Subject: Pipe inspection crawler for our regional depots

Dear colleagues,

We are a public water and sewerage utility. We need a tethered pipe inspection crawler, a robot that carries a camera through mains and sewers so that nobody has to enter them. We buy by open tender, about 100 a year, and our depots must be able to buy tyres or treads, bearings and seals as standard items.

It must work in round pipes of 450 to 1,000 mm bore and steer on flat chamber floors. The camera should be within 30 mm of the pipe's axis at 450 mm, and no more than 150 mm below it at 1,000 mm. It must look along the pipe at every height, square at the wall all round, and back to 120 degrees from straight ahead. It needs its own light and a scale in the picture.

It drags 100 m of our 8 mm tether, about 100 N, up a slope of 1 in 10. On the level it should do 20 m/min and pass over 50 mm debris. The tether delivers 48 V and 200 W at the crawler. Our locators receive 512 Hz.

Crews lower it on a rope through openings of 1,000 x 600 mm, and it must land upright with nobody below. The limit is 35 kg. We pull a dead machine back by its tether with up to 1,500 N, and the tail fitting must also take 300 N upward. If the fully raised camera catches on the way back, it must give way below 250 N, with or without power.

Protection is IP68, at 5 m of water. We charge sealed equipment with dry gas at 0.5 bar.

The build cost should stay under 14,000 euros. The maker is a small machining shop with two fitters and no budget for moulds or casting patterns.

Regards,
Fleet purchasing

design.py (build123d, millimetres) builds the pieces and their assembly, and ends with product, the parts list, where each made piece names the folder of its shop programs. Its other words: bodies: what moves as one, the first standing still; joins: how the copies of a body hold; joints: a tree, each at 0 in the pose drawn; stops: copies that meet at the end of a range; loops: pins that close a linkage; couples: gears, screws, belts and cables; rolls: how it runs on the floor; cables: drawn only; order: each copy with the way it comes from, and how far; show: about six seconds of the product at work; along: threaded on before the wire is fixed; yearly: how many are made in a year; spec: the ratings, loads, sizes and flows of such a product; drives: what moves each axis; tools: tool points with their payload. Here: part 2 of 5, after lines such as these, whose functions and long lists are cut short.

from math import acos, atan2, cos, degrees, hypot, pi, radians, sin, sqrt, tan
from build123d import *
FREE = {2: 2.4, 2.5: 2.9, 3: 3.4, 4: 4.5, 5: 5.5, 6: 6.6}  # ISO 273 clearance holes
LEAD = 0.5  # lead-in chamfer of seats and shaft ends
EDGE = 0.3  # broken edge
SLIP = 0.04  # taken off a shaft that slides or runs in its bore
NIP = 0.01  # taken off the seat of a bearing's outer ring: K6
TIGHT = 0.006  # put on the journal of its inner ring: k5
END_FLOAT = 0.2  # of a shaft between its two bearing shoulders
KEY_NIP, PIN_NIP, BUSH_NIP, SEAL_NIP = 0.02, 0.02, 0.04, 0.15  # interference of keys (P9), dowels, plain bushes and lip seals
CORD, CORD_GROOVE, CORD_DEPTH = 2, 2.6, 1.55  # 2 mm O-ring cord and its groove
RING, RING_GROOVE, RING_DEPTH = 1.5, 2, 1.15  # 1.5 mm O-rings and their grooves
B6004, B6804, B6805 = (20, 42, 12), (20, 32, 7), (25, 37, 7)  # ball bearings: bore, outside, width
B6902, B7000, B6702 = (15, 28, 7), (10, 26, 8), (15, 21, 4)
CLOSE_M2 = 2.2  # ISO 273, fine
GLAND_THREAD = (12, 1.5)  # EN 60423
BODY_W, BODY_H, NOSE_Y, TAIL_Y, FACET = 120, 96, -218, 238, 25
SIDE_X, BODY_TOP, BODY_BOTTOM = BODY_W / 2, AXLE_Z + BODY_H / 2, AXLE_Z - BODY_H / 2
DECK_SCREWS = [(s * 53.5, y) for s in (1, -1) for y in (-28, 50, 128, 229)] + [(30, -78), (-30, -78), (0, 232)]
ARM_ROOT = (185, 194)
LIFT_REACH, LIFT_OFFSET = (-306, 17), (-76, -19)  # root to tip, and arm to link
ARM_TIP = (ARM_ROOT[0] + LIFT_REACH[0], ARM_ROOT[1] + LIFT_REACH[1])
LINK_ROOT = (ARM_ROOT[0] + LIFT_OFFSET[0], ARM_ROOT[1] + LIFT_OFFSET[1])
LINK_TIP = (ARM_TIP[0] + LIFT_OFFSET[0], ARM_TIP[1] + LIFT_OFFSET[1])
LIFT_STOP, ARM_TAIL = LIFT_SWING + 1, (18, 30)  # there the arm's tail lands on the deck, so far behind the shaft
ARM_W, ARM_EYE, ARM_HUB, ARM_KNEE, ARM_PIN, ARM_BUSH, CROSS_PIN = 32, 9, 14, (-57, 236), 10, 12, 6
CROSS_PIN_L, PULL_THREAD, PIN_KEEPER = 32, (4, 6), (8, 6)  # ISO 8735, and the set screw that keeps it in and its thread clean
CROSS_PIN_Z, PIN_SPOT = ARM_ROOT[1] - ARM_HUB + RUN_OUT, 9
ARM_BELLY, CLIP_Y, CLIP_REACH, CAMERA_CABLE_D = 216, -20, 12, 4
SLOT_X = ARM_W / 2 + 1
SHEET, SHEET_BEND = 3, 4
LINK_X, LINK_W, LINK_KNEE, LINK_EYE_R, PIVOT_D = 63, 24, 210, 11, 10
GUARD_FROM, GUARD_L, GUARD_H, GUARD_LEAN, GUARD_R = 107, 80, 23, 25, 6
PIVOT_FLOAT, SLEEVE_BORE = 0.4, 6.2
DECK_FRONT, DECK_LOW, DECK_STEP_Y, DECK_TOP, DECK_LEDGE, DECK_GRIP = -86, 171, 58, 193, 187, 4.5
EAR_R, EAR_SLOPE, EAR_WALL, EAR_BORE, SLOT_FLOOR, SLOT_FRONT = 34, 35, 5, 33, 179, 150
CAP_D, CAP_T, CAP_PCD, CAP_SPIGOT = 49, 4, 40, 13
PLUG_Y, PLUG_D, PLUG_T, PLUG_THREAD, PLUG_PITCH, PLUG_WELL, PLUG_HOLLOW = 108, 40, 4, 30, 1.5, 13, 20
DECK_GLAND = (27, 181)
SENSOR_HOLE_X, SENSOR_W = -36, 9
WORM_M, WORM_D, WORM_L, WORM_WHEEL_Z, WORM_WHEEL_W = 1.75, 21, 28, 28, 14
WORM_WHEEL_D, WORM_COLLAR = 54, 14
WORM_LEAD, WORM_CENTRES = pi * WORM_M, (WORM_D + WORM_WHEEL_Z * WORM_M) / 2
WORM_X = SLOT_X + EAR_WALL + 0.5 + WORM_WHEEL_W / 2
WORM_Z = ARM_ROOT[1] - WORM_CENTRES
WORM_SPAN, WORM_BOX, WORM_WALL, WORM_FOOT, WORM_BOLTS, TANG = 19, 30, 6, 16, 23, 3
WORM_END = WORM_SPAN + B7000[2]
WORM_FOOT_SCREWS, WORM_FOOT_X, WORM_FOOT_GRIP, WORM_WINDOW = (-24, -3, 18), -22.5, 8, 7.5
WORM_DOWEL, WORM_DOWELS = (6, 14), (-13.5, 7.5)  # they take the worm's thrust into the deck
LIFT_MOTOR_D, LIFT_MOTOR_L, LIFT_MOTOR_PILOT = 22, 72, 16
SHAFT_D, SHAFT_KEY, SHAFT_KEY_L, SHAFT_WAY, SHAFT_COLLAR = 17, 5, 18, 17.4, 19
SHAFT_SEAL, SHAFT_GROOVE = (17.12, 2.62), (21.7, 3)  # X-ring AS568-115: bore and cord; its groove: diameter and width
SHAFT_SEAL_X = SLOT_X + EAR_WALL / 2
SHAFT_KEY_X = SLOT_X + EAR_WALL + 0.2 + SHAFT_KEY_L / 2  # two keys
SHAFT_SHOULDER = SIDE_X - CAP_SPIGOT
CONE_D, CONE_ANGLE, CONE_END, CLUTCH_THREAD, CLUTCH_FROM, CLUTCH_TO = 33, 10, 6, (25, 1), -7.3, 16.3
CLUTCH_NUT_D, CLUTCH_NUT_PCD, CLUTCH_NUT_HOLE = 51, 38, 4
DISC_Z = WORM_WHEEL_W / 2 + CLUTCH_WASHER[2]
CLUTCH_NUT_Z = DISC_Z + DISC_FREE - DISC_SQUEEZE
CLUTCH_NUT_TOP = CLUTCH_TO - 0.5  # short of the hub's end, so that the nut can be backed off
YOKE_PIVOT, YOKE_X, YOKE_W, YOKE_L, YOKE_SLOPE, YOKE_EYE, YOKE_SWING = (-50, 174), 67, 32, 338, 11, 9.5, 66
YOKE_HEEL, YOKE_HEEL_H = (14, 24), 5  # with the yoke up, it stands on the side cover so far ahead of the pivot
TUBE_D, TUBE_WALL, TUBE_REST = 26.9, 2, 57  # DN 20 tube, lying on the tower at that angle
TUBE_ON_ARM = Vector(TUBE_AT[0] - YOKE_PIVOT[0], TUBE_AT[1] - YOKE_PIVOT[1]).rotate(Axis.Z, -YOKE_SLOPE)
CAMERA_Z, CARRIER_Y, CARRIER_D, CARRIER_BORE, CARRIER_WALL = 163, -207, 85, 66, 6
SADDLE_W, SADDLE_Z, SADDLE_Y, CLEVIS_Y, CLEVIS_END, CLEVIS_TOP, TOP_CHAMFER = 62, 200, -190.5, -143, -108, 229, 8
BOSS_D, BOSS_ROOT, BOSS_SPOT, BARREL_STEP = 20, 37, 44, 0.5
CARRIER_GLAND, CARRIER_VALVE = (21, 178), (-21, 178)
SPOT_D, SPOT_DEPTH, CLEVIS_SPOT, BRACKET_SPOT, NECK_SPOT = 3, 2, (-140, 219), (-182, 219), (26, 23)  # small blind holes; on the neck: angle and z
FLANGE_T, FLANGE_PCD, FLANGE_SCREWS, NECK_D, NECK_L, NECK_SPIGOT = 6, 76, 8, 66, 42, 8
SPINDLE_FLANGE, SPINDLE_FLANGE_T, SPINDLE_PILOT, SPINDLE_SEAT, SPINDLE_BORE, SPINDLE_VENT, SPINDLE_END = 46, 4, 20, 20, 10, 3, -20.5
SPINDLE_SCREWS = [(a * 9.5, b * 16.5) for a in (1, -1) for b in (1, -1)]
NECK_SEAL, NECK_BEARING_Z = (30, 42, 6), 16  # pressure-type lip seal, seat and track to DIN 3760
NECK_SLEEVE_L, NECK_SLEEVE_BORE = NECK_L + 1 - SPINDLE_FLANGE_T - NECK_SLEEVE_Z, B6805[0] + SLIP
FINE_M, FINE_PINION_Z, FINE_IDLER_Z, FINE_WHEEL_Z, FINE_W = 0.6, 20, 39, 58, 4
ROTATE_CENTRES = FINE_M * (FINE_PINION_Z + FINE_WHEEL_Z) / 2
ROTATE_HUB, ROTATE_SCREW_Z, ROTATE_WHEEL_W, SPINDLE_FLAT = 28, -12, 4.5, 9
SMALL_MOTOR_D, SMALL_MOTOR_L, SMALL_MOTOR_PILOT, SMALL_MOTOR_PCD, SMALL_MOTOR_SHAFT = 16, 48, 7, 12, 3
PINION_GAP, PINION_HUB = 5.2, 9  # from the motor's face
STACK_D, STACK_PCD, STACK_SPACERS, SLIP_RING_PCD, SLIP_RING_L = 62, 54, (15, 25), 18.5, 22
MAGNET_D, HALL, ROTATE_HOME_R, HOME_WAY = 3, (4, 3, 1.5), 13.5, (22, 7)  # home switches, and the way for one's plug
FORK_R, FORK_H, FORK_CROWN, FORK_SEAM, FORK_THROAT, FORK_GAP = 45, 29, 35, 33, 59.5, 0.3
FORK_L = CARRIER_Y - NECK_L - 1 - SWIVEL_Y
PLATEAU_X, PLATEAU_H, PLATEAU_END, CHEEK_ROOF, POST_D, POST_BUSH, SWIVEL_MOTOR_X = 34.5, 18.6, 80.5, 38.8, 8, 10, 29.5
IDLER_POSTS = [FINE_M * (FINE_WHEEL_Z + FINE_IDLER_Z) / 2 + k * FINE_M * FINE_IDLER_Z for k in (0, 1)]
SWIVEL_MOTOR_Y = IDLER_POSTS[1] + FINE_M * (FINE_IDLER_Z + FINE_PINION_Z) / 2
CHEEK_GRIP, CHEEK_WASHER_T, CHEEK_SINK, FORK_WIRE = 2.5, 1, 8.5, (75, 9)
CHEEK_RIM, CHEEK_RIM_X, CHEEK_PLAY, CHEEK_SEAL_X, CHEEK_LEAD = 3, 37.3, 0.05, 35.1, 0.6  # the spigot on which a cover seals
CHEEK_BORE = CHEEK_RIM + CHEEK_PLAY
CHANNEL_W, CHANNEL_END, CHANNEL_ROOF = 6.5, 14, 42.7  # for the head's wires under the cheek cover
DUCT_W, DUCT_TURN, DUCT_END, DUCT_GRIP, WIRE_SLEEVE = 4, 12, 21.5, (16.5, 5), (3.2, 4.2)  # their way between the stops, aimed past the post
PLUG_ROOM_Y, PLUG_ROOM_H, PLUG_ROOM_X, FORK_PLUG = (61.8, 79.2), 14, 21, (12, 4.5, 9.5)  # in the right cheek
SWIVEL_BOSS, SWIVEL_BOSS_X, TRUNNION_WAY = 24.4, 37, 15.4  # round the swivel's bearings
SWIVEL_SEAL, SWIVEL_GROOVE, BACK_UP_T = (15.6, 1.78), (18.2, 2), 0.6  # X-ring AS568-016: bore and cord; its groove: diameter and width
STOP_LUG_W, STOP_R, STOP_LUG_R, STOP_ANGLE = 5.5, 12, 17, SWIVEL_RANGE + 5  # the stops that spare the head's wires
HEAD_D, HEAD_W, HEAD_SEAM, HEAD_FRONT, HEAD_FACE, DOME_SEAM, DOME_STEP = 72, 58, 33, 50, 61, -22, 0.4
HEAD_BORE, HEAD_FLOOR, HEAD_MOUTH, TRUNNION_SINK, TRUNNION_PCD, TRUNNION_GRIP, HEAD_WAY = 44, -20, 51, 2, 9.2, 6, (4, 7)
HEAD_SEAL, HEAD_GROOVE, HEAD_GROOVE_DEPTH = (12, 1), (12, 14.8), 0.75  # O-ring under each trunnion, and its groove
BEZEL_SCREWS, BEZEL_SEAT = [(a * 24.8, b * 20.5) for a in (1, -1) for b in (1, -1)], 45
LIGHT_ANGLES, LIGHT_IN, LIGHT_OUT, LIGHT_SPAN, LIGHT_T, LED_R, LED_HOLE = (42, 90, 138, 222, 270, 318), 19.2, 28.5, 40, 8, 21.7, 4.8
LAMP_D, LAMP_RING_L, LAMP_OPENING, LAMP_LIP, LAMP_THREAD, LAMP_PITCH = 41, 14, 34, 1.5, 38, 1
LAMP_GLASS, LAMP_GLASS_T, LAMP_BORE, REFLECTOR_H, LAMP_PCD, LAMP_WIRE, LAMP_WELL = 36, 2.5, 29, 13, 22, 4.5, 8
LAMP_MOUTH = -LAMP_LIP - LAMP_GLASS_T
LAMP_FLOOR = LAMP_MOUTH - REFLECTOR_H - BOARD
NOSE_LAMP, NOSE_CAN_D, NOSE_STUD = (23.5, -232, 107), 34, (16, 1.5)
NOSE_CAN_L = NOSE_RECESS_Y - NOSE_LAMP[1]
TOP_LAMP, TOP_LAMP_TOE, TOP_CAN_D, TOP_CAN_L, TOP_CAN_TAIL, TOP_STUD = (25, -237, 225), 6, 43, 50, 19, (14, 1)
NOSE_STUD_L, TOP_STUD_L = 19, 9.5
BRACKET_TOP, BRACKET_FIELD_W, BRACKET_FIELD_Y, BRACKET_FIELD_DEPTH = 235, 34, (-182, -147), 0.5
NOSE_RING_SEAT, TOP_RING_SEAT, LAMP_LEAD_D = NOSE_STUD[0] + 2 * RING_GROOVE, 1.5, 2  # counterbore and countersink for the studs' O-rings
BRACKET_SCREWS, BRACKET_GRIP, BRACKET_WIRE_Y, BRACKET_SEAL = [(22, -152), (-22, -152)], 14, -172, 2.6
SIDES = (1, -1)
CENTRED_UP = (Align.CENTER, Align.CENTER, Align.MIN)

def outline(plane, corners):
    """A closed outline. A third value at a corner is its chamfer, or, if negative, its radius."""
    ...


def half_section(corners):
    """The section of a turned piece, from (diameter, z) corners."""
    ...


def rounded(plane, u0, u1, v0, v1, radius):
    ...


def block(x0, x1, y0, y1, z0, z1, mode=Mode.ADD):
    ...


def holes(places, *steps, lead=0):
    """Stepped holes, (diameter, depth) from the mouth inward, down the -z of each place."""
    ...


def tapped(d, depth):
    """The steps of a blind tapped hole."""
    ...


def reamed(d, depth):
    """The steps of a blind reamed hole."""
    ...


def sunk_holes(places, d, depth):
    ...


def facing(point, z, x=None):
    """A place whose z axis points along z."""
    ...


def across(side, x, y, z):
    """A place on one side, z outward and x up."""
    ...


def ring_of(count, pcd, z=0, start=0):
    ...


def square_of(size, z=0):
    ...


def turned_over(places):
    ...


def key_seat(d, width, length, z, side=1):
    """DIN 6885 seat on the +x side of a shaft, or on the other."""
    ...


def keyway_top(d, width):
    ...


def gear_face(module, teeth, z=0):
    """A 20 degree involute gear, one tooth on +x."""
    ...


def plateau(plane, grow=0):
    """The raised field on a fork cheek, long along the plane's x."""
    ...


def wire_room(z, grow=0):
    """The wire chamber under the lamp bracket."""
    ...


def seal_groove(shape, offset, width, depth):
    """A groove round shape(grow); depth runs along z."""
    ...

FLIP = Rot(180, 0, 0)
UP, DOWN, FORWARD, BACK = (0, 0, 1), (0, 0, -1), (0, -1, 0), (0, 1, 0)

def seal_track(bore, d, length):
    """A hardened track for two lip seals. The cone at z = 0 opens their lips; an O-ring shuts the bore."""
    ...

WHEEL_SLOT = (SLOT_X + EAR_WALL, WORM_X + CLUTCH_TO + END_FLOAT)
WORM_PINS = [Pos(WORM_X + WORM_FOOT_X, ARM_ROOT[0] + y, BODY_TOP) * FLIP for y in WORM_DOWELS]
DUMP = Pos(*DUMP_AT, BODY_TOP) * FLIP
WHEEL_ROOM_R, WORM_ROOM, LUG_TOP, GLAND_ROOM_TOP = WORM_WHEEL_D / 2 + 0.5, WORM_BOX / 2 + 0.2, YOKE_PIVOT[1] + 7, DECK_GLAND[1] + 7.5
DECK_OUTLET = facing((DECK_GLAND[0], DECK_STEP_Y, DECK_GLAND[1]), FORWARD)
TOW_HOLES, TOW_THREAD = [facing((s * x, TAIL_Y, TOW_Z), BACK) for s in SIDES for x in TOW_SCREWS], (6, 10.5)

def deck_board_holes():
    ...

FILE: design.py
def make_deck():
    """The lid of the motor bay, with the two ears of the lift tower."""
    y, z = ARM_ROOT
    slope = radians(EAR_SLOPE)
    tangent = (y - EAR_R * sin(slope), z + EAR_R * cos(slope))
    toe = tangent[0] - (tangent[1] - DECK_TOP) / tan(slope)
    with BuildPart() as deck:
        with BuildSketch(Plane.YZ) as side:
            with BuildLine():
                Polyline((y + EAR_R, z), (y + EAR_R, DECK_LEDGE), (TAIL_Y, DECK_LEDGE), (TAIL_Y, BODY_TOP), (DECK_FRONT, BODY_TOP), (DECK_FRONT, DECK_LOW),
                         (DECK_STEP_Y, DECK_LOW), (DECK_STEP_Y, DECK_TOP), (toe, DECK_TOP), tangent)
                ThreePointArc(tangent, (y, z + EAR_R), (y + EAR_R, z))
            make_face()
            fillet(side.vertices().sort_by_distance((toe, DECK_TOP, 0))[0], 8.5)
        extrude(amount=SIDE_X, both=True)
        block(-SLOT_X, SLOT_X, DECK_STEP_Y, TAIL_Y, DECK_TOP, z + EAR_R + 1, Mode.SUBTRACT)
        extrude(rounded(Plane.XY.offset(SLOT_FLOOR), -SLOT_X, SLOT_X, SLOT_FRONT, TAIL_Y + 20, 8.5), EAR_R, mode=Mode.SUBTRACT)
        holes([Pos(x, y0, z + EAR_R) for x, y0 in DECK_SCREWS], (8, z + EAR_R - BODY_TOP - DECK_GRIP), (FREE[4], z + EAR_R - BODY_TOP))
        for s in SIDES:
            # lug for the yoke, link pivot, the cap's seat and the groove of the shaft's seal
            block(s * (SIDE_X - 16), s * SIDE_X, YOKE_PIVOT[0] - 10, YOKE_PIVOT[0] + 10, DECK_LOW, LUG_TOP)
            holes([across(s, SIDE_X, *YOKE_PIVOT), across(s, SIDE_X, *LINK_ROOT)], *tapped(6, 10))
            wall = SIDE_X - SLOT_X - EAR_WALL
            holes([across(s, SIDE_X, y, z)], (EAR_BORE, wall), (SHAFT_WAY, SIDE_X - SLOT_X), lead=LEAD)
            holes([across(s, SHAFT_SEAL_X + SHAFT_GROOVE[1] / 2, y, z)], SHAFT_GROOVE)
            holes([across(s, SIDE_X, y, z) * p for p in ring_of(4, CAP_PCD, start=45)], *tapped(3, 7))
        # rooms for the worm drive and its wheel
        extrude(rounded(Plane.XY.offset(BODY_TOP), WORM_X - WORM_ROOM, WORM_X + WORM_ROOM, DECK_STEP_Y + 7, y + WORM_END + 9, 5.2), WORM_Z + WORM_ROOM - BODY_TOP, mode=Mode.SUBTRACT)
        extrude(rounded(Plane.XY.offset(BODY_TOP), *WHEEL_SLOT, y - WHEEL_ROOM_R - 2.5, y + WHEEL_ROOM_R + 2.5, 5.2), z - BODY_TOP, mode=Mode.SUBTRACT)
        holes([across(1, WHEEL_SLOT[1], y, z)], (2 * WHEEL_ROOM_R, WHEEL_SLOT[1] - WHEEL_SLOT[0]))
        holes([Pos(WORM_X + WORM_FOOT_X, y + k, BODY_TOP) * FLIP for k in WORM_FOOT_SCREWS], *tapped(5, 9.5))
        holes(WORM_PINS, *reamed(WORM_DOWEL[0] - PIN_NIP, WORM_DOWEL[1] / 2))
        # cable ways, and threads for the board spacers and the brake resistor
        extrude(rounded(Plane.XY.offset(BODY_TOP), DECK_GLAND[0] - 9, DECK_GLAND[0] + 9, DECK_STEP_Y + 7, DECK_STEP_Y + 32, 5.2), GLAND_ROOM_TOP - BODY_TOP, mode=Mode.SUBTRACT)
        holes([DECK_OUTLET], (GLAND_THREAD[0], 9))
        holes([Pos(SENSOR_HOLE_X, y, BODY_TOP) * FLIP], (8, z - BODY_TOP))
        holes([Pos(x, y0, BODY_TOP) * FLIP for x, y0 in deck_board_holes()], *tapped(3, 4.6))
        holes([DUMP], *tapped(3, 7))
        # M30 x 1.5 well for the gas valve, and the threads of the tow bar
        well = [(PLUG_THREAD + 2 * RING_GROOVE, RING_DEPTH), (PLUG_THREAD, PLUG_WELL - 3), (PLUG_THREAD - PLUG_PITCH, PLUG_WELL), (8, DECK_TOP - BODY_TOP)]
        holes([Pos(0, PLUG_Y, DECK_TOP)], *well)
        holes(TOW_HOLES, *tapped(*TOW_THREAD))
    return deck.part


def make_service_plug():
    """Covers the gas valve; turned with a pin spanner."""
    length = 7.5
    with BuildPart() as plug:
        revolve(half_section([
            (0, 1), (PLUG_HOLLOW, 1), (PLUG_HOLLOW, -length, LEAD), (PLUG_THREAD, -length, 1), (PLUG_THREAD, -2.5), (PLUG_THREAD - 2, -2.5), (PLUG_THREAD - 2, 0),
            (PLUG_D, 0, EDGE), (PLUG_D, PLUG_T, -1.5), (0, PLUG_T)]), Axis.Z)
        holes(ring_of(2, PLUG_THREAD - 2, PLUG_T, 90), (3, 2))
    return plug.part


def make_shaft_cap():
    """Slides over a bearing of the lift shaft with its H7 seat; z = 0 on the tower."""
    spigot, floor, seat, groove = EAR_BORE - SLIP, EAR_BORE - 2 * RING_DEPTH, B6902[2] + END_FLOAT / 2 - CAP_SPIGOT, -4
    with BuildPart() as cap:
        revolve(half_section([
            (0, seat + 1.5), (23, seat + 1.5), (23, seat), (B6902[1], seat), (B6902[1], -CAP_SPIGOT, LEAD), (spigot, -CAP_SPIGOT, LEAD), (spigot, groove), (floor, groove),
            (floor, groove + RING_GROOVE), (spigot, groove + RING_GROOVE), (spigot, 0), (CAP_D, 0, EDGE), (CAP_D, CAP_T, -1), (0, CAP_T)]), Axis.Z)
        sunk_holes(ring_of(4, CAP_PCD, CAP_T, 45), 3, CAP_T)
    return cap.part


def make_lift_shaft():
    d, journal, end, collar = SHAFT_D - SLIP / 2, B6902[0] + TIGHT, SHAFT_SHOULDER + B6902[2], WORM_X + CLUTCH_TO
    with BuildPart() as shaft:
        revolve(half_section([
            (0, -end), (journal, -end, LEAD), (journal, -SHAFT_SHOULDER), (d - 2 * EDGE, -SHAFT_SHOULDER), (d, 4 * EDGE - SHAFT_SHOULDER), (d, collar),
            (SHAFT_COLLAR, collar), (SHAFT_COLLAR, SHAFT_SHOULDER), (journal, SHAFT_SHOULDER), (journal, end, LEAD), (0, end)]), Axis.Z)
        for s in SIDES:
            key_seat(SHAFT_D, SHAFT_KEY, SHAFT_KEY_L, SHAFT_KEY_X, s)
        Cylinder(CROSS_PIN / 2, 2 * SHAFT_D, rotation=(0, 90, 0), mode=Mode.SUBTRACT)
    return shaft.part


def cone_at(z):
    """(diameter, z) on the clutch's cone."""
    return CONE_D - 2 * z * tan(radians(CONE_ANGLE)), z


def make_clutch_hub():
    """Keyed to the lift shaft."""
    d, pitch = CLUTCH_THREAD
    with BuildPart() as hub:
        revolve(half_section([
            (SHAFT_D, CLUTCH_FROM, EDGE), cone_at(CLUTCH_FROM), cone_at(CONE_END), (d - SLIP, CONE_END), (d - SLIP, DISC_Z), (d, DISC_Z), (d, CLUTCH_TO, LEAD * pitch),
            (SHAFT_D, CLUTCH_TO, EDGE)]), Axis.Z)
        Box(2 * keyway_top(SHAFT_D, SHAFT_KEY), SHAFT_KEY, 2 * CLUTCH_TO, mode=Mode.SUBTRACT)
    return hub.part


CLUTCH_LOCK = facing((0, CLUTCH_NUT_D / 2, (CLUTCH_NUT_Z + CLUTCH_NUT_TOP) / 2), BACK)
CLUTCH_LOCK_D, CLUTCH_LOCK_L, CLUTCH_NUT_WALL = 2.5, 8, (CLUTCH_NUT_D - CLUTCH_THREAD[0]) / 2


def make_clutch_nut():
    """M25 x 1, quenched and tempered."""
    with BuildPart() as nut:
        revolve(half_section([
            (CLUTCH_THREAD[0], CLUTCH_NUT_Z), (CLUTCH_NUT_D, CLUTCH_NUT_Z, EDGE), (CLUTCH_NUT_D, CLUTCH_NUT_TOP, LEAD), (CLUTCH_THREAD[0], CLUTCH_NUT_TOP)]), Axis.Z)
        holes(ring_of(2, CLUTCH_NUT_PCD, CLUTCH_NUT_TOP), (CLUTCH_NUT_HOLE, CLUTCH_NUT_TOP - CLUTCH_NUT_Z))
        holes([CLUTCH_LOCK], (CLUTCH_LOCK_D, CLUTCH_NUT_WALL + 1))
    return nut.part


WORM_TIP, WORM_ROOT = WORM_D + 2 * WORM_M, WORM_D - 2.5 * WORM_M
WORM_GAP = WORM_LEAD / 2 + 0.15 - 2.5 * WORM_M * tan(radians(20))  # width of the groove's floor
WORM_NOSE, WORM_SLOT = -WORM_END - 3, 6


def worm_blank():
    journal, collar = B7000[0] + TIGHT, WORM_COLLAR
    with BuildPart() as blank:
        revolve(half_section([
            (0, WORM_NOSE), (journal, WORM_NOSE, LEAD), (journal, -WORM_SPAN), (collar, -WORM_SPAN), (collar, -WORM_L / 2), (WORM_TIP, -WORM_L / 2, 2.5),
            (WORM_TIP, WORM_L / 2, 2.5), (collar, WORM_L / 2), (collar, WORM_SPAN), (journal, WORM_SPAN), (journal, WORM_END, LEAD), (0, WORM_END)]), Axis.Z)
    return blank.part


def make_worm():
    """One right-hand start."""
    with BuildPart() as worm:
        add(worm_blank())
        r0, r1 = WORM_ROOT / 2, WORM_TIP / 2 + 0.3
        mouth = WORM_GAP / 2 + (r1 - r0) * tan(radians(20))
        section = outline(Plane.XZ, [(r0, -WORM_GAP / 2), (r1, -mouth), (r1, mouth), (r0, WORM_GAP / 2)]).face()
        turn = Solid.sweep(section, Wire([Edge.make_helix(WORM_LEAD, WORM_LEAD, WORM_D / 2)]), is_frenet=True)
        for k in range(-4, 4):
            add(turn.moved(Pos(0, 0, k * WORM_LEAD)), mode=Mode.SUBTRACT)
        block(-WORM_D, WORM_D, -TANG / 2 - 0.05, TANG / 2 + 0.05, WORM_NOSE, WORM_NOSE + WORM_SLOT, Mode.SUBTRACT)
    return worm.part


def make_worm_housing():
    """The worm's axis is y."""
    half, front, foot = WORM_BOX / 2, -WORM_END - WORM_WALL, BODY_TOP - WORM_Z
    with BuildPart() as housing:
        block(-half, half, front, WORM_END, -half, half)
        block(-half - WORM_FOOT, -half, front, WORM_END, -half, foot)
        rear, motor = facing((0, WORM_END, 0), BACK), facing((0, front, 0), FORWARD)
        holes([rear], (B7000[1] - NIP, 2 * WORM_END + END_FLOAT / 2), (LIFT_MOTOR_PILOT, WORM_END - front), lead=LEAD)
        holes([end * p for end in (rear, motor) for p in square_of(WORM_BOLTS)], *tapped(2.5, 6))
        extrude(rounded(Plane.XY.offset(WORM_WINDOW), -WORM_WHEEL_W / 2 - 2, WORM_BOX, -WORM_SPAN - 0.2, WORM_SPAN + 0.2, 2.6), half, mode=Mode.SUBTRACT)
        holes([Pos(WORM_FOOT_X, y, -half) * FLIP for y in WORM_FOOT_SCREWS], (9, foot + half - WORM_FOOT_GRIP), (FREE[5], foot + half))
        holes([Pos(WORM_FOOT_X, y, foot) for y in WORM_DOWELS], *reamed(WORM_DOWEL[0] + PIN_NIP, WORM_DOWEL[1] / 2 + 1), lead=EDGE)
    return housing.part


def make_worm_plate():
    """Takes the worm's thrust."""
    with BuildPart() as plate:
        extrude(rounded(Plane.XY, -WORM_BOX / 2, WORM_BOX / 2, -WORM_BOX / 2, WORM_BOX / 2, 2), SHEET)
        holes([Pos(0, 0, SHEET)], (LIFT_MOTOR_PILOT, SHEET))
        holes(square_of(WORM_BOLTS, SHEET), (FREE[2.5], SHEET))
    return plate.part


# ================================================================ lift and yoke
def tangent_point(centre, radius, point, hand):
    """Where a line from point touches a circle."""
    a = atan2(point[1] - centre[1], point[0] - centre[0]) + hand * acos(radius / hypot(point[0] - centre[0], point[1] - centre[1]))
    return centre[0] + radius * cos(a), centre[1] + radius * sin(a)


ARM_BROW = tangent_point(ARM_TIP, ARM_EYE, ARM_KNEE, 1)
ARM_BROW_ANGLE = degrees(atan2(ARM_KNEE[1] - ARM_BROW[1], ARM_KNEE[0] - ARM_BROW[0]))
ARM_BROW_PLANE = Plane(Pos(0, *ARM_BROW) * Rot(ARM_BROW_ANGLE, 0, 0))
ARM_RECESS, ARM_SLOT, ARM_SLOT_AT, ARM_CHAMFER = 1, 6, 49, 1
PIN_MOUTH = Pos(0, ARM_ROOT[0], CROSS_PIN_Z + CROSS_PIN_L + PIN_KEEPER[1])


def make_lift_arm():
    (y, z), heel, chin = ARM_ROOT, (150, 201), (-52, ARM_BELLY)
    back = [ARM_KNEE, (145, 234), (y + ARM_HUB, 217.5)]
    belly = [heel, (118, 206), (79, 218), (68, 206), (50, 207), (33, ARM_BELLY), chin]
    tail = [tuple(Vector(ARM_ROOT) + Vector(reach, SLOT_FLOOR - z).rotate(Axis.Z, LIFT_STOP))[:2] for reach in ARM_TAIL[::-1]]
    hub_start = tangent_point(ARM_ROOT, ARM_HUB, tail[1], -1)
    hub_end, eye_start = tangent_point(ARM_ROOT, ARM_HUB, heel, 1), tangent_point(ARM_TIP, ARM_EYE, chin, -1)
    with BuildPart() as arm:
        with BuildSketch(Plane.YZ) as side:
            with BuildLine():
                Polyline(ARM_BROW, *back, *tail, hub_start)
                ThreePointArc(hub_start, (y, z - ARM_HUB), hub_end)
                Polyline(hub_end, *belly, eye_start)
                ThreePointArc(eye_start, (ARM_TIP[0] - ARM_EYE, ARM_TIP[1]), ARM_BROW)
            make_face()
            fillet([side.vertices().sort_by_distance((*p, 0))[0] for p in back + belly], 7)
            fillet(side.vertices().sort_by_distance((*tail[0], 0))[0], 2)
        extrude(amount=ARM_W / 2, both=True)
        chamfer([e for s in (0, -1) for e in arm.faces().sort_by(Axis.X)[s].edges()], ARM_CHAMFER)
        for at, d in ((ARM_ROOT, SHAFT_D), (ARM_TIP, ARM_BUSH)):
            holes([across(s, ARM_W / 2, *at) for s in SIDES], (d, ARM_W / 2), lead=LEAD)
        # spot face, thread and seat for the cross pin, its pilot hole drilled right through
        seat, (pilot, depth) = reamed(CROSS_PIN, PIN_KEEPER[1] + CROSS_PIN_L)
        holes([PIN_MOUTH * FLIP], (PIN_SPOT, ARM_HUB))
        holes([PIN_MOUTH], *tapped(PIN_KEEPER[0], PIN_KEEPER[1] + 2), seat, (pilot, depth + ARM_HUB))
        holes([Pos(-4, CLIP_Y, ARM_BELLY) * FLIP], *tapped(4, 8))
        # sunk field and slot in the brow
        extrude(rounded(ARM_BROW_PLANE, -9, 9, 14, 60, 4), -ARM_RECESS, mode=Mode.SUBTRACT)
        extrude(rounded(ARM_BROW_PLANE, -2.6, 2.6, ARM_SLOT_AT - 7, ARM_SLOT_AT + 7, 2.5), -ARM_SLOT, mode=Mode.SUBTRACT)
    return arm.part

def make_arm_pin():
    """Shorter than the clevis is wide, so that its screws clamp the washers on the ears."""
    d, half = ARM_PIN - SLIP, (SADDLE_W - PIVOT_FLOAT) / 2
    with BuildPart() as pin:
        revolve(half_section([(0, -half), (d, -half, LEAD), (d, half, LEAD), (0, half)]), Axis.Z)
        holes([Pos(0, 0, half), Pos(0, 0, -half) * FLIP], *tapped(6, 12))
    return pin.part


LINK_EYE = (-LIFT_REACH[0], -LIFT_REACH[1])  # the rear eye, from the front one


def link_outline():
    """The flat link without its guard, the front eye at the origin. It tapers to the rear eye, which clears the side cover."""
    knee, run = (LINK_KNEE, 0), Vector(LINK_EYE) - Vector(LINK_KNEE, 0)
    heading, spread, half = atan2(run.Y, run.X), acos((LINK_W / 2 - LINK_EYE_R) / run.length), LINK_W / 2
    rim = lambda at, r, angle: (at[0] + r * cos(angle), at[1] + r * sin(angle))
    with BuildSketch() as sketch:
        with BuildLine():
            top, bottom = (rim(LINK_EYE, LINK_EYE_R, heading + s * spread) for s in SIDES)
            brow, crook = (rim(knee, half, heading + s * spread) for s in SIDES)
            throat = crook[0] + (-half - crook[1]) * (bottom[0] - crook[0]) / (bottom[1] - crook[1])
            Polyline(bottom, (throat, -half), (0, -half))
            ThreePointArc((0, -half), (-half, 0), (0, half))
            Line((0, half), (LINK_KNEE, half))
            RadiusArc((LINK_KNEE, half), brow, half)
            Line(brow, top)
            ThreePointArc(top, rim(LINK_EYE, LINK_EYE_R, heading), bottom)
        make_face()
    return sketch.sketch


def make_right_link():
    """Lies on z = 0; its guard is bent up, toward the middle of the crawler."""
    hinge = Axis((0, LINK_W / 2, SHEET + SHEET_BEND), (1, 0, 0))
    with BuildPart() as link:
        extrude(link_outline(), SHEET)
        root = outline(Plane.XZ.offset(-LINK_W / 2), [(GUARD_FROM, 0), (GUARD_FROM + GUARD_L, 0), (GUARD_FROM + GUARD_L, SHEET), (GUARD_FROM, SHEET)])
        revolve(root, hinge, GUARD_LEAN)
        leaf = Plane(Pos(hinge.position) * Rot(GUARD_LEAN, 0, 0) * Pos(GUARD_FROM, 0, -SHEET - SHEET_BEND))
        extrude(outline(leaf, [(0, 0), (GUARD_L, 0), (GUARD_L, GUARD_H, -GUARD_R), (0, GUARD_H, -GUARD_R)]), SHEET)
        holes([Pos(0, 0, SHEET), Pos(*LINK_EYE, SHEET)], (PIVOT_D, SHEET))
    return link.part


def make_left_link():
    with BuildPart() as link:
        add(make_right_link())
        mirror(about=Plane.XY.offset(SHEET / 2), mode=Mode.REPLACE)
    return link.part


def make_link_sleeve():
    """Spacer and journal of a link's pivot."""
    spacer, d = LINK_X - SIDE_X - PIVOT_FLOAT / 2, PIVOT_D - 2 * SLIP
    length = spacer + SHEET + PIVOT_FLOAT
    with BuildPart() as sleeve:
        revolve(half_section([(SLEEVE_BORE, 0), (16, 0, EDGE), (16, spacer, EDGE), (d, spacer), (d, length, EDGE), (SLEEVE_BORE, length)]), Axis.Z)
    return sleeve.part


LINK_SLEEVE_END = LINK_X + SHEET + PIVOT_FLOAT / 2
YOKE_SLEEVE_L = YOKE_X + SHEET + PIVOT_FLOAT - SIDE_X


def make_yoke_sleeve():
    d, head = PIVOT_D - 0.3, YOKE_SLEEVE_L + 1.5
    with BuildPart() as sleeve:
        revolve(half_section([(SLEEVE_BORE, 0), (d, 0, EDGE), (d, YOKE_SLEEVE_L), (16, YOKE_SLEEVE_L, EDGE), (16, head, EDGE), (SLEEVE_BORE, head)]), Axis.Z)
    return sleeve.part


def make_yoke_arm():
    """Its heel stops the yoke short of upright: the crawler hangs level, and the yoke falls back by itself."""
    low, high, drop = TUBE_ON_ARM.Y - YOKE_W / 2, TUBE_ON_ARM.Y + YOKE_W / 2, BODY_TOP - YOKE_PIVOT[1]
    brow, chin = (24, high), (60, low)
    heel = [tuple(Vector(-reach, drop + rise).rotate(Axis.Z, -YOKE_SLOPE - YOKE_SWING))[:2] for reach, rise in ((YOKE_HEEL[1], YOKE_HEEL_H), (YOKE_HEEL[1], 0), (YOKE_HEEL[0], 0))]
    with BuildPart() as arm:
        with BuildSketch() as flat:
            with BuildLine():
                front, bottom = tangent_point((0, 0), YOKE_EYE, heel[2], 1), tangent_point((0, 0), YOKE_EYE, chin, -1)
                Polyline(bottom, chin, (YOKE_L, low), (YOKE_L, high), brow, tangent_point((0, 0), YOKE_EYE, brow, 1), *heel, front)
                RadiusArc(front, bottom, -YOKE_EYE)
            make_face()
            fillet(flat.vertices().group_by(Axis.X)[-1] + [flat.vertices().sort_by_distance((*heel[0], 0))[0]], 1.5)
        extrude(amount=SHEET)
        holes([Pos(0, 0, SHEET)], (PIVOT_D, SHEET))
    return arm.part


def make_yoke_plate():
    with BuildPart() as plate:
        Box(2 * YOKE_X, YOKE_W, SHEET, align=CENTRED_UP)
    return plate.part


TUBE_VENT, TUBE_VENT_D = facing((0, TUBE_D / 2, 0), BACK), 3  # for welding


def make_yoke_tube():
    with BuildPart() as tube:
        Cylinder(TUBE_D / 2, 2 * YOKE_X)
        Cylinder(TUBE_D / 2 - TUBE_WALL, 2 * YOKE_X, mode=Mode.SUBTRACT)
        holes([TUBE_VENT], (TUBE_VENT_D, 2 * TUBE_WALL))
    return tube.part


# ================================================================ carrier and lamps
NECK = facing((0, CARRIER_Y, CAMERA_Z), FORWARD)
CARRIER_END, COLLAR_END, CLEVIS_FLOOR, WIRE_ROOM_TOP = ARM_TIP[0], LINK_TIP[0] + BOSS_D / 2, SADDLE_Z - 1, TOP_LAMP[2] + 2
CARRIER_INLET, CAMERA_VALVE = (facing((x, CARRIER_END, z), BACK) for x, z in (CARRIER_GLAND, CARRIER_VALVE))


def make_carrier():
    half = SADDLE_W / 2
    with BuildPart() as carrier:
        # the barrel, which steps in behind the collar, with the clevis's section over it
        with BuildSketch(Plane.XZ.offset(-CARRIER_END)) as rear:
            with Locations((0, CAMERA_Z)):
                Circle(CARRIER_D / 2 - BARREL_STEP)
            add(outline(Plane.XY, [(-half, CAMERA_Z), (half, CAMERA_Z), (half, CLEVIS_TOP, TOP_CHAMFER), (-half, CLEVIS_TOP, TOP_CHAMFER)]))
            fillet([v for v in rear.vertices() if CAMERA_Z + 1 < v.Y < SADDLE_Z], 10.5)
        extrude(amount=CARRIER_END - COLLAR_END)
        ears = [(-half, SADDLE_Z), (half, SADDLE_Z), (half, CLEVIS_TOP, TOP_CHAMFER), (-half, CLEVIS_TOP, TOP_CHAMFER)]
        extrude(outline(Plane.XZ.offset(-CLEVIS_END), ears), CLEVIS_END - CARRIER_END)
        corner = [(CLEVIS_END - TOP_CHAMFER, CLEVIS_TOP), (CLEVIS_END, CLEVIS_TOP), (CLEVIS_END, CLEVIS_TOP - TOP_CHAMFER)]
        extrude(outline(Plane.YZ, corner), half, both=True, mode=Mode.SUBTRACT)
        # the front collar with the two link bosses
        with BuildSketch(Plane.XZ.offset(-COLLAR_END)) as front:
            with Locations((0, CAMERA_Z)):
                Circle(CARRIER_D / 2)
            with Locations((0, LINK_TIP[1])):
                Rectangle(BODY_W, BOSS_D)
            fillet([v for v in front.vertices() if abs(v.X) < CARRIER_D / 2 and v.Y > CAMERA_Z + 1], 10.5)
        extrude(amount=COLLAR_END - CARRIER_Y)
        for s in SIDES:
            with BuildSketch(Plane(across(s, BOSS_ROOT, *LINK_TIP))):
                Circle(BOSS_SPOT / 2)
                Circle(BOSS_D / 2 - 0.2, mode=Mode.SUBTRACT)
            extrude(amount=SIDE_X, mode=Mode.SUBTRACT)
        holes([across(s, SIDE_X, *LINK_TIP) for s in SIDES], *tapped(6, 10))
        # saddle for the lamp bracket, and the slot for the arm
        block(-SIDE_X, SIDE_X, SADDLE_Y, CLEVIS_Y, SADDLE_Z, CLEVIS_TOP, Mode.SUBTRACT)
        extrude(rounded(Plane.XY.offset(CLEVIS_FLOOR), -SLOT_X, SLOT_X, ARM_TIP[0] - 16, CLEVIS_END + 20, 6.5), CLEVIS_TOP, mode=Mode.SUBTRACT)
        holes([across(1, half, *ARM_TIP)], (ARM_PIN, SADDLE_W))
        holes([across(s, half, *CLEVIS_SPOT) for s in SIDES], (SPOT_D, SPOT_DEPTH))
        # bore, flange threads, cable ways and the thread of the camera's gas valve
        holes([NECK], (CARRIER_BORE, CARRIER_END - CARRIER_Y - CARRIER_WALL), lead=LEAD)
        holes([NECK * p for p in ring_of(FLANGE_SCREWS, FLANGE_PCD)], *tapped(4, 7))
        holes([Pos(x, y, SADDLE_Z) for x, y in BRACKET_SCREWS], *tapped(4, 7))
        holes([Pos(0, BRACKET_WIRE_Y, SADDLE_Z)], (9, 10))
        holes([CARRIER_INLET], (GLAND_THREAD[0], CARRIER_WALL))
        holes([CAMERA_VALVE], (8, CARRIER_WALL))
    return carrier.part


TOP_LAMPS = [Pos(s * TOP_LAMP[0], *TOP_LAMP[1:]) * Rot(0, 0, s * TOP_LAMP_TOE) * Rot(90, 0, 0) for s in SIDES]
NOSE_LAMPS = [facing((s * NOSE_LAMP[0], *NOSE_LAMP[1:]), FORWARD) for s in SIDES]
TOP_LAMP_SEATS = [lamp * Pos(0, 0, -TOP_CAN_L) for lamp in TOP_LAMPS]
BRACKET_SPOTS = [across(s, SADDLE_W / 2, *BRACKET_SPOT) for s in SIDES]


def make_lamp_bracket():
    half, rear, seat = SADDLE_W / 2, CLEVIS_Y - 0.2, TOP_LAMP_SEATS[0].position
    front = lambda x: seat.Y + (x - seat.X) * tan(radians(TOP_LAMP_TOE))
    with BuildPart() as bracket:
        extrude(outline(Plane.XY.offset(SADDLE_Z), [(0, front(0)), (half, front(half)), (half, rear), (-half, rear), (-half, front(half))]), BRACKET_TOP - SADDLE_Z)
        chamfer(bracket.edges().filter_by(Axis.Y).group_by(Axis.Z)[-1], TOP_CHAMFER)
        height = BRACKET_TOP - SADDLE_Z
        holes([Pos(x, y, BRACKET_TOP) for x, y in BRACKET_SCREWS], (7.5, height - BRACKET_GRIP), (FREE[4], height))
        holes(BRACKET_SPOTS, (SPOT_D, SPOT_DEPTH))
        extrude(rounded(Plane.XY.offset(BRACKET_TOP), -BRACKET_FIELD_W / 2, BRACKET_FIELD_W / 2, *BRACKET_FIELD_Y, 3.2), -BRACKET_FIELD_DEPTH, mode=Mode.SUBTRACT)
        # wire chamber with its seal, and M14 x 1 for the lamps
        extrude(wire_room(SADDLE_Z), WIRE_ROOM_TOP - SADDLE_Z, mode=Mode.SUBTRACT)
        seal_groove(lambda grow: wire_room(SADDLE_Z, grow), BRACKET_SEAL, RING_GROOVE, RING_DEPTH)
        holes(TOP_LAMP_SEATS, (TOP_STUD[0], TOP_STUD_L + 2), (TOP_STUD[0] - TOP_STUD[1], TOP_STUD_L + 6), lead=TOP_RING_SEAT)
    return bracket.part


def lamp_can(flank_corners, length, stud, stud_length):
    """Threaded M38 x 1 for its ring in front, with a hollow stud behind."""
    (d, pitch), relief, seal = stud, -LAMP_RING_L + 2, LAMP_OPENING
    with BuildPart() as can:
        revolve(half_section([
            (LAMP_WIRE, LAMP_FLOOR - 2), (LAMP_WELL, LAMP_FLOOR - 2), (LAMP_WELL, LAMP_FLOOR), (LAMP_BORE, LAMP_FLOOR),
            (LAMP_BORE, LAMP_MOUTH - RING_DEPTH), (seal, LAMP_MOUTH - RING_DEPTH), (seal, LAMP_MOUTH),
            (LAMP_THREAD, LAMP_MOUTH, 0.7), (LAMP_THREAD, relief), *flank_corners, (d - 1.4 * pitch, -length), (d - 1.4 * pitch, -length - 2 * pitch),
            (d, -length - 2 * pitch), (d, -length - stud_length, 0.7 * pitch), (LAMP_WIRE, -length - stud_length)]), Axis.Z)
        holes(ring_of(2, LAMP_PCD, LAMP_FLOOR), *tapped(2, 4))
    return can.part


def make_top_lamp_can():
    neck, shoulder = LAMP_THREAD - 1.4, -LAMP_RING_L - 1
    flank_corners = [(neck, -LAMP_RING_L + 2), (neck, shoulder), (TOP_CAN_D, shoulder, LEAD), (TOP_CAN_D, -34, -14), (TOP_CAN_TAIL, -TOP_CAN_L)]
    return lamp_can(flank_corners, TOP_CAN_L, TOP_STUD, TOP_STUD_L)


def make_nose_lamp_can():
    return lamp_can([(NOSE_CAN_D, -LAMP_RING_L + 2), (NOSE_CAN_D, -NOSE_CAN_L, LEAD)], NOSE_CAN_L, NOSE_STUD, NOSE_STUD_L)


def make_lamp_ring():
    seat, relief = LAMP_GLASS + 0.3, LAMP_THREAD + 0.3
    with BuildPart() as ring:
        revolve(half_section([
            (LAMP_OPENING, 0, 0.8), (LAMP_D, 0, -1.5), (LAMP_D, -LAMP_RING_L, EDGE), (LAMP_THREAD, -LAMP_RING_L), (LAMP_THREAD, LAMP_MOUTH - 1.5), (relief, LAMP_MOUTH - 1.5),
            (relief, LAMP_MOUTH + 0.5), (seat, LAMP_MOUTH + 0.5), (seat, -LAMP_LIP), (LAMP_OPENING, -LAMP_LIP)]), Axis.Z)
    return ring.part


def make_reflector():
    """Stuck to the board, and short of the glass."""
    mouth, throat, height = LAMP_BORE - 0.2, 15, REFLECTOR_H - 0.3
    with BuildPart() as reflector:
        revolve(half_section([(throat, 0), (throat + 1.6, 0), (mouth, height - 1), (mouth, height), (mouth - 1, height)]), Axis.Z)
    return reflector.part


# ================================================================ camera: rotate
NECK_HOLE = Rot(0, 0, NECK_SPOT[0]) * facing((NECK_D / 2, 0, NECK_SPOT[1]), (1, 0, 0))


def make_camera_neck():
    """z = 0 on the carrier's face."""
    spigot, floor, groove, seat = CARRIER_BORE - SLIP, CARRIER_BORE - 2 * RING_DEPTH, -5, B6805[1] - NIP
    recess, band = NECK_L - SPINDLE_FLANGE_T, NECK_L - 14
    seals = recess - 2 * NECK_SEAL[2]
    with BuildPart() as neck:
        revolve(half_section([
            (seat, -NECK_SPIGOT, LEAD), (spigot, -NECK_SPIGOT, LEAD), (spigot, groove), (floor, groove), (floor, groove + RING_GROOVE), (spigot, groove + RING_GROOVE),
            (spigot, 0), (CARRIER_D, 0, EDGE), (CARRIER_D, FLANGE_T, LEAD), (NECK_D, FLANGE_T, -1), (NECK_D, band, 1), (NECK_D - 3, band), (NECK_D - 3, NECK_L, LEAD),
            (SPINDLE_FLANGE + 2, NECK_L, EDGE), (SPINDLE_FLANGE + 2, recess), (NECK_SEAL[1], recess, LEAD), (NECK_SEAL[1], seals), (seat, seals, LEAD),
            (seat, NECK_BEARING_Z), (32, NECK_BEARING_Z), (32, B6805[2] - NECK_SPIGOT), (seat, B6805[2] - NECK_SPIGOT)]), Axis.Z)
        holes(ring_of(FLANGE_SCREWS, FLANGE_PCD, FLANGE_T), (FREE[4], FLANGE_T))
        holes(turned_over(ring_of(3, STACK_PCD, -NECK_SPIGOT)), *tapped(3, 6))
        holes([NECK_HOLE], (SPOT_D, SPOT_DEPTH))
    return neck.part


SPINDLE_HOLES = [Pos(x, y, NECK_L + 1 - SPINDLE_FLANGE_T) * FLIP for x, y in SPINDLE_SCREWS]


def make_spindle():
    """Carries the fork."""
    face, pilot, seat = NECK_L + 1, SPINDLE_PILOT - SLIP, SPINDLE_SEAT - SLIP / 2
    back, journal = face - SPINDLE_FLANGE_T, B6805[0] + TIGHT
    with BuildPart() as spindle:
        revolve(half_section([
            (SPINDLE_BORE, SPINDLE_END, LEAD), (seat, SPINDLE_END, LEAD), (seat, 0.2 - NECK_SPIGOT), (journal, 0.2 - NECK_SPIGOT, LEAD), (journal, back),
            (SPINDLE_FLANGE, back, EDGE), (SPINDLE_FLANGE, face, EDGE), (pilot, face), (pilot, face + 2.5, EDGE),
            (SPINDLE_BORE, face + 2.5, 2)]), Axis.Z)
        sunk_holes(SPINDLE_HOLES, 3, SPINDLE_FLANGE_T)
        block(SPINDLE_FLAT, SPINDLE_SEAT, -10, 10, ROTATE_SCREW_Z - 2.1, ROTATE_SCREW_Z + 2.1, Mode.SUBTRACT)
        holes([facing((journal / 2, 0, NECK_BEARING_Z / 2), (1, 0, 0))], (SPINDLE_VENT, journal / 2))
    return spindle.part


def make_neck_sleeve():
    """Lies between the spindle's flange and the front bearing."""
    return seal_track(NECK_SLEEVE_BORE, NECK_SEAL[0], NECK_SLEEVE_L)


ROTATE_SET_SCREW = facing((ROTATE_HUB / 2, 0, ROTATE_SCREW_Z), (1, 0, 0))
ROTATE_MAGNET, ROTATE_MAGNET_T = Pos(0, ROTATE_HOME_R, SPINDLE_END) * FLIP, 2
PINION_SET_SCREW = facing((PINION_HUB / 2, 0, 1.5 * FINE_W), (1, 0, 0))


def make_rotate_wheel():
    with BuildPart() as wheel:
        extrude(gear_face(FINE_M, FINE_WHEEL_Z, SPINDLE_END), ROTATE_WHEEL_W)
        with Locations((0, 0, SPINDLE_END)):
            Cylinder(ROTATE_HUB / 2, -NECK_SPIGOT - SPINDLE_END, align=CENTRED_UP)
        holes([Pos(0, 0, -NECK_SPIGOT)], (SPINDLE_SEAT, -NECK_SPIGOT - SPINDLE_END), lead=EDGE)
        holes([ROTATE_SET_SCREW], (3, ROTATE_HUB / 4))
        holes([ROTATE_MAGNET], (MAGNET_D + 0.1, ROTATE_MAGNET_T))
    return wheel.part


def make_camera_pinion():
    """The same on both camera motors."""
    with BuildPart() as pinion:
        extrude(gear_face(FINE_M, FINE_PINION_Z), FINE_W)
        Cylinder(PINION_HUB / 2, 2 * FINE_W, align=CENTRED_UP)
        holes([FLIP], (SMALL_MOTOR_SHAFT, 2 * FINE_W))
        holes([PINION_SET_SCREW], (2, PINION_HUB / 2))
    return pinion.part


ROTATE_MOTOR = Pos(-ROTATE_CENTRES, 0, 0) * Rot(0, 0, 90)


def make_rotate_plate():
    """Carries the rotate motor, its home switch and the slip ring."""
    top = Pos(0, 0, SHEET)
    with BuildPart() as plate:
        Cylinder(STACK_D / 2 + 1, SHEET, align=CENTRED_UP)
        holes([top], (10, SHEET))
        holes([top * Pos(0, HOME_WAY[0])], (HOME_WAY[1], SHEET))
        holes(ring_of(3, STACK_PCD, SHEET), (FREE[3], SHEET))
        holes(ring_of(3, SLIP_RING_PCD, SHEET), (2, SHEET))
        holes([top * ROTATE_MOTOR], (SMALL_MOTOR_PILOT, SHEET))
        holes([ROTATE_MOTOR * p for p in ring_of(2, SMALL_MOTOR_PCD, SHEET)], (CLOSE_M2, SHEET))
    return plate.part


# ================================================================ camera: fork and head
CHEEK_X = HEAD_W / 2 + FORK_GAP
SWIVEL_SHOULDER = SWIVEL_BOSS_X - B6702[2] - END_FLOAT / 2
SWIVEL_SEAL_FLOOR = SWIVEL_SHOULDER - BACK_UP_T - SWIVEL_GROOVE[1]
SWIVEL_MOTOR = across(1, SWIVEL_MOTOR_X, SWIVEL_MOTOR_Y, 0)


def swivel_stops(plane):
    """Two blocks behind the trunnion, along the plane's x. The lug lands flat on their outer flanks; the wires lie between them."""
    flank_ends = [Vector(r, -STOP_LUG_W / 2).rotate(Axis.Z, 180 - STOP_ANGLE) for r in (STOP_R / 2, STOP_LUG_R)]
    half = [(p.X, p.Y) for p in flank_ends] + [(DUCT_END, flank_ends[1].Y)]
    with BuildSketch(plane) as sketch:
        add(outline(Plane.XY, half + [(u, -v) for u, v in half[::-1]]))
        Circle(STOP_R, mode=Mode.SUBTRACT)
        Rectangle(4 * DUCT_END, DUCT_W, rotation=DUCT_TURN, mode=Mode.SUBTRACT)
    return sketch.sketch


def make_fork():
    """The swivel axis is x; the spindle is on +y."""
    with BuildPart() as fork:
        with BuildSketch(Plane.YZ):
            Rectangle(FORK_L, 2 * FORK_H, align=(Align.MIN, Align.CENTER))
            Circle(FORK_H)
        extrude(amount=FORK_SEAM, both=True)
        with BuildSketch(Plane.XZ.offset(-FORK_L)):
            with BuildLine():
                for s in SIDES:
                    ThreePointArc((-CHEEK_X, s * FORK_H), (0, s * FORK_CROWN), (CHEEK_X, s * FORK_H))
                    Line((s * CHEEK_X, -FORK_H), (s * CHEEK_X, FORK_H))
            make_face()
        extrude(amount=FORK_L - FORK_THROAT)
        extrude(plateau(Plane.YZ), PLATEAU_X, both=True)
        extrude(rounded(Plane.XY, -CHEEK_X, CHEEK_X, -2 * FORK_H, FORK_THROAT, 6.2), FORK_CROWN, both=True, mode=Mode.SUBTRACT)
        # a rim round each field, grooved outside for the cover's O-ring
        for s in SIDES:
            joint, groove = (Plane.YZ.offset(s * x) for x in (FORK_SEAM, CHEEK_SEAL_X))
            extrude(plateau(joint, CHEEK_RIM).face().cut(plateau(joint).face()), CHEEK_RIM_X - FORK_SEAM, dir=(s, 0, 0))
            extrude(plateau(groove, CHEEK_RIM + 1).face().cut(plateau(groove, CHEEK_BORE - CORD_DEPTH).face()), CORD_GROOVE / 2, both=True, mode=Mode.SUBTRACT)
        # posts for the idlers and the cover screws, the swivel's stops, and the seats of its bearings (H7: they slide in) and seals
        with Locations(*[across(s, PLATEAU_X, y, 0) for s, y in ((1, IDLER_POSTS[0]), (1, IDLER_POSTS[1]), (-1, IDLER_POSTS[0]))]):
            Cylinder(POST_D / 2 - 0.05, CHEEK_ROOF - PLATEAU_X, align=CENTRED_UP)
        with Locations(*[across(s, PLATEAU_X, 0, 0) for s in SIDES]):
            Cylinder(SWIVEL_BOSS / 2, SWIVEL_BOSS_X - PLATEAU_X, align=CENTRED_UP)
        extrude(swivel_stops(Plane.YZ.offset(-CHEEK_ROOF)), CHEEK_ROOF - PLATEAU_X)
        holes([across(s, CHEEK_ROOF, IDLER_POSTS[0], 0) for s in SIDES], *tapped(4, 5.8))
        seats = (B6702[1], SWIVEL_SHOULDER), (SWIVEL_GROOVE[0], SWIVEL_SEAL_FLOOR), (TRUNNION_WAY, CHEEK_X)
        holes([across(s, SWIVEL_BOSS_X, 0, 0) for s in SIDES], *[(d, SWIVEL_BOSS_X - x) for d, x in seats], lead=EDGE)
        # rooms for the swivel motor and the plugs, the wire way and the spindle's seat
        extrude(rounded(Plane.YZ.offset(-PLATEAU_X), *PLUG_ROOM_Y, -PLUG_ROOM_H, PLUG_ROOM_H, 2.2), PLATEAU_X - PLUG_ROOM_X, mode=Mode.SUBTRACT)
        holes([across(-1, PLATEAU_X, SWIVEL_MOTOR_Y, 0)], (SMALL_MOTOR_D + 0.5, PLATEAU_X + SWIVEL_MOTOR_X))
        face = across(1, PLATEAU_X, SWIVEL_MOTOR_Y, 0)
        holes([face], (17, PLATEAU_X - SWIVEL_MOTOR_X - SHEET), (SMALL_MOTOR_PILOT, 8))
        holes([face * p for p in ring_of(2, SMALL_MOTOR_PCD)], (CLOSE_M2, 8))
        holes([across(-1, PLATEAU_X, *FORK_WIRE)], (8, PLATEAU_X + 3))
        rear = facing((0, FORK_L, 0), BACK)
        holes([rear], (SPINDLE_PILOT + 2 * RING_GROOVE, RING_DEPTH), (SPINDLE_PILOT, FORK_L - FORK_WIRE[0]))
        holes([rear * Pos(x, y) for x, y in SPINDLE_SCREWS], *tapped(3, 7))
    return fork.part


def make_cheek_cover():
    """Long along x from the swivel axis; z counts from the camera's axis.

    Its bore squeezes the O-ring sideways on the fork's rim, so the one screw only holds it on."""
    with BuildPart() as cover:
        revolve(outline(Plane.XY, [(-FORK_R, 0), (FORK_L, 0), (FORK_L, FORK_R), (-FORK_R, FORK_R, -FORK_R + 0.001)]), Axis.X)
        with BuildSketch(Plane.XY.offset(FORK_SEAM)):
            Rectangle(FORK_L, 2 * FORK_H, align=(Align.MIN, Align.CENTER))
            Circle(FORK_H)
        extrude(amount=FORK_R, mode=Mode.INTERSECT)
        holes([Pos(IDLER_POSTS[0], 0, FORK_R)], (CHEEK_SINK, FORK_R - CHEEK_ROOF - CHEEK_GRIP), (FREE[4], FORK_R - FORK_SEAM))
        # gear room, wire channel, and the bore for the rim with its 30 degree lead-in
        joint = Plane.XY.offset(FORK_SEAM)
        extrude(plateau(joint, 0.1), CHEEK_ROOF - FORK_SEAM, mode=Mode.SUBTRACT)
        with BuildSketch(joint.rotated((0, 0, -DUCT_TURN))):
            SlotCenterPoint((CHANNEL_END / 2, 0), (0, 0), CHANNEL_W)
        extrude(amount=CHANNEL_ROOF - FORK_SEAM, mode=Mode.SUBTRACT)
        extrude(plateau(joint, CHEEK_BORE), CHEEK_RIM_X + END_FLOAT - FORK_SEAM, mode=Mode.SUBTRACT)
        extrude(plateau(joint, CHEEK_BORE + CHEEK_LEAD), 3 * CHEEK_LEAD, taper=30, mode=Mode.SUBTRACT)
        holes([Pos(SWIVEL_MOTOR_Y, 0, CHEEK_ROOF) * FLIP], (PINION_HUB + 2, FINE_W + 0.2))
    return cover.part


def make_swivel_idler():
    with BuildPart() as idler:
        extrude(gear_face(FINE_M, FINE_IDLER_Z), FINE_W)
        holes([FLIP], (POST_BUSH, FINE_W))
    return idler.part


TRUNNION_X, TRUNNION_TOP, TRUNNION_SHOULDER = HEAD_W / 2 - TRUNNION_SINK, PLATEAU_X + FINE_W, 16.8
TRUNNION_WEB = SWIVEL_BOSS_X + EDGE  # underside of the stop lug and of the gear's web
SWIVEL_HOME_R = SWIVEL_BOSS / 2 + 2
SWIVEL_MAGNET, SWIVEL_MAGNET_T = Pos(SWIVEL_HOME_R, 0, TRUNNION_WEB) * FLIP, 1


def trunnion():
    """z counts from the camera's axis."""
    journal, way = B6702[0] + TIGHT, HEAD_WAY[0]
    with BuildPart() as part:
        revolve(half_section([(way, TRUNNION_X), (journal, TRUNNION_X, EDGE), (journal, SWIVEL_BOSS_X), (TRUNNION_SHOULDER, SWIVEL_BOSS_X), (TRUNNION_SHOULDER, TRUNNION_TOP),
                              (way, TRUNNION_TOP, 0.5)]), Axis.Z)
    return part.part


def trunnion_screw_holes():
    holes(ring_of(3, TRUNNION_PCD, TRUNNION_TOP), (4, TRUNNION_TOP - TRUNNION_X - TRUNNION_GRIP), (CLOSE_M2, TRUNNION_TOP - TRUNNION_X))


def make_wire_trunnion():
    """Its lug points where the camera looks, so it stops short of the wires, which leave to the rear."""
    with BuildPart() as part:
        add(trunnion())
        with BuildSketch(Plane.XY.offset(TRUNNION_WEB)):
            Rectangle(STOP_LUG_R, STOP_LUG_W, align=(Align.MIN, Align.CENTER))
            Circle(STOP_LUG_R, mode=Mode.INTERSECT)
            Circle(TRUNNION_SHOULDER / 2 - 0.5, mode=Mode.SUBTRACT)
        extrude(amount=TRUNNION_TOP - TRUNNION_WEB)
        trunnion_screw_holes()
        holes([SWIVEL_MAGNET], (MAGNET_D + 0.1, TRUNNION_TOP - TRUNNION_WEB))
    return part.part


def make_gear_trunnion():
    """Its gear is dished over the fork's bearing boss."""
    teeth = PLATEAU_X + LEAD
    with BuildPart() as part:
        extrude(gear_face(FINE_M, FINE_WHEEL_Z, teeth), TRUNNION_TOP - teeth)
        holes([Pos(0, 0, teeth) * FLIP], (SWIVEL_BOSS + 0.8, TRUNNION_WEB - teeth), (TRUNNION_SHOULDER - 1, FINE_W))
        add(trunnion())
        trunnion_screw_holes()
    return part.part


def head_flats(z0, z1):
    for s in SIDES:
        block(s * HEAD_W / 2, s * HEAD_D, -HEAD_D, HEAD_D, z0, z1, Mode.SUBTRACT)


HEAD_SIDES = [facing((s * HEAD_W / 2, 0, 0), (s, 0, 0)) for s in SIDES]

def make_head():
    """Looks along z; the swivel axis is x."""
    radius = HEAD_D / 2
    with BuildPart() as head:
        with BuildSketch(Plane.XZ):
            with BuildLine():
                cap = radius - DOME_STEP  # the dome steps in at its seam
                inner, outer = ((sqrt(r ** 2 - DOME_SEAM ** 2), DOME_SEAM) for r in (cap, radius))
                RadiusArc((0, -cap), inner, -cap)
                Line(inner, outer)
                RadiusArc(outer, (radius, 0), -radius)
                Polyline((radius, 0), (radius, HEAD_SEAM - EDGE), (radius - EDGE, HEAD_SEAM), (0, HEAD_SEAM), (0, -cap))
            make_face()
        revolve(axis=Axis.Z)
        head_flats(-radius, HEAD_SEAM)
        # bore, trunnion seats with their seal grooves, and slots that pass the plugs
        holes([Pos(0, 0, HEAD_SEAM)], (HEAD_MOUTH + 2 * RING_GROOVE, RING_DEPTH), (HEAD_MOUTH, 5), (HEAD_BORE, HEAD_SEAM - HEAD_FLOOR))
        holes([Pos(x, y, HEAD_SEAM) for x, y in BEZEL_SCREWS], *tapped(2.5, 5.5))
        holes(HEAD_SIDES, (B6702[0], TRUNNION_SINK), lead=EDGE)
        holes([side * p for side in HEAD_SIDES for p in ring_of(3, TRUNNION_PCD)], (2, 10))
        with BuildSketch(*[Plane(side) for side in HEAD_SIDES]):
            Circle(HEAD_GROOVE[1] / 2)
            Circle(HEAD_GROOVE[0] / 2, mode=Mode.SUBTRACT)
        extrude(amount=-TRUNNION_SINK - HEAD_GROOVE_DEPTH, mode=Mode.SUBTRACT)
        with BuildSketch(*[Plane(side) for side in HEAD_SIDES]):
            with Locations(((HEAD_WAY[0] - HEAD_WAY[1]) / 2, 0)):
                SlotOverall(*HEAD_WAY[::-1])
        extrude(amount=-10, mode=Mode.SUBTRACT)
    return head.part


def light_outline(plane, grow=0):
    """One of the six windows of the LED ring, on +x."""
    at = lambda r, a: (r * cos(radians(a)), r * sin(radians(a)))
    inner, outer, half = LIGHT_IN - grow, LIGHT_OUT + grow, LIGHT_SPAN / 2 + degrees(grow / LED_R)
    with BuildSketch(plane) as sketch:
        with BuildLine():
            for r in (inner, outer):
                ThreePointArc(at(r, -half), at(r, 0), at(r, half))
            for s in SIDES:
                Line(at(inner, s * half), at(outer, s * half))
        make_face()
        fillet(sketch.vertices(), 2.2 + grow)
    return sketch.sketch
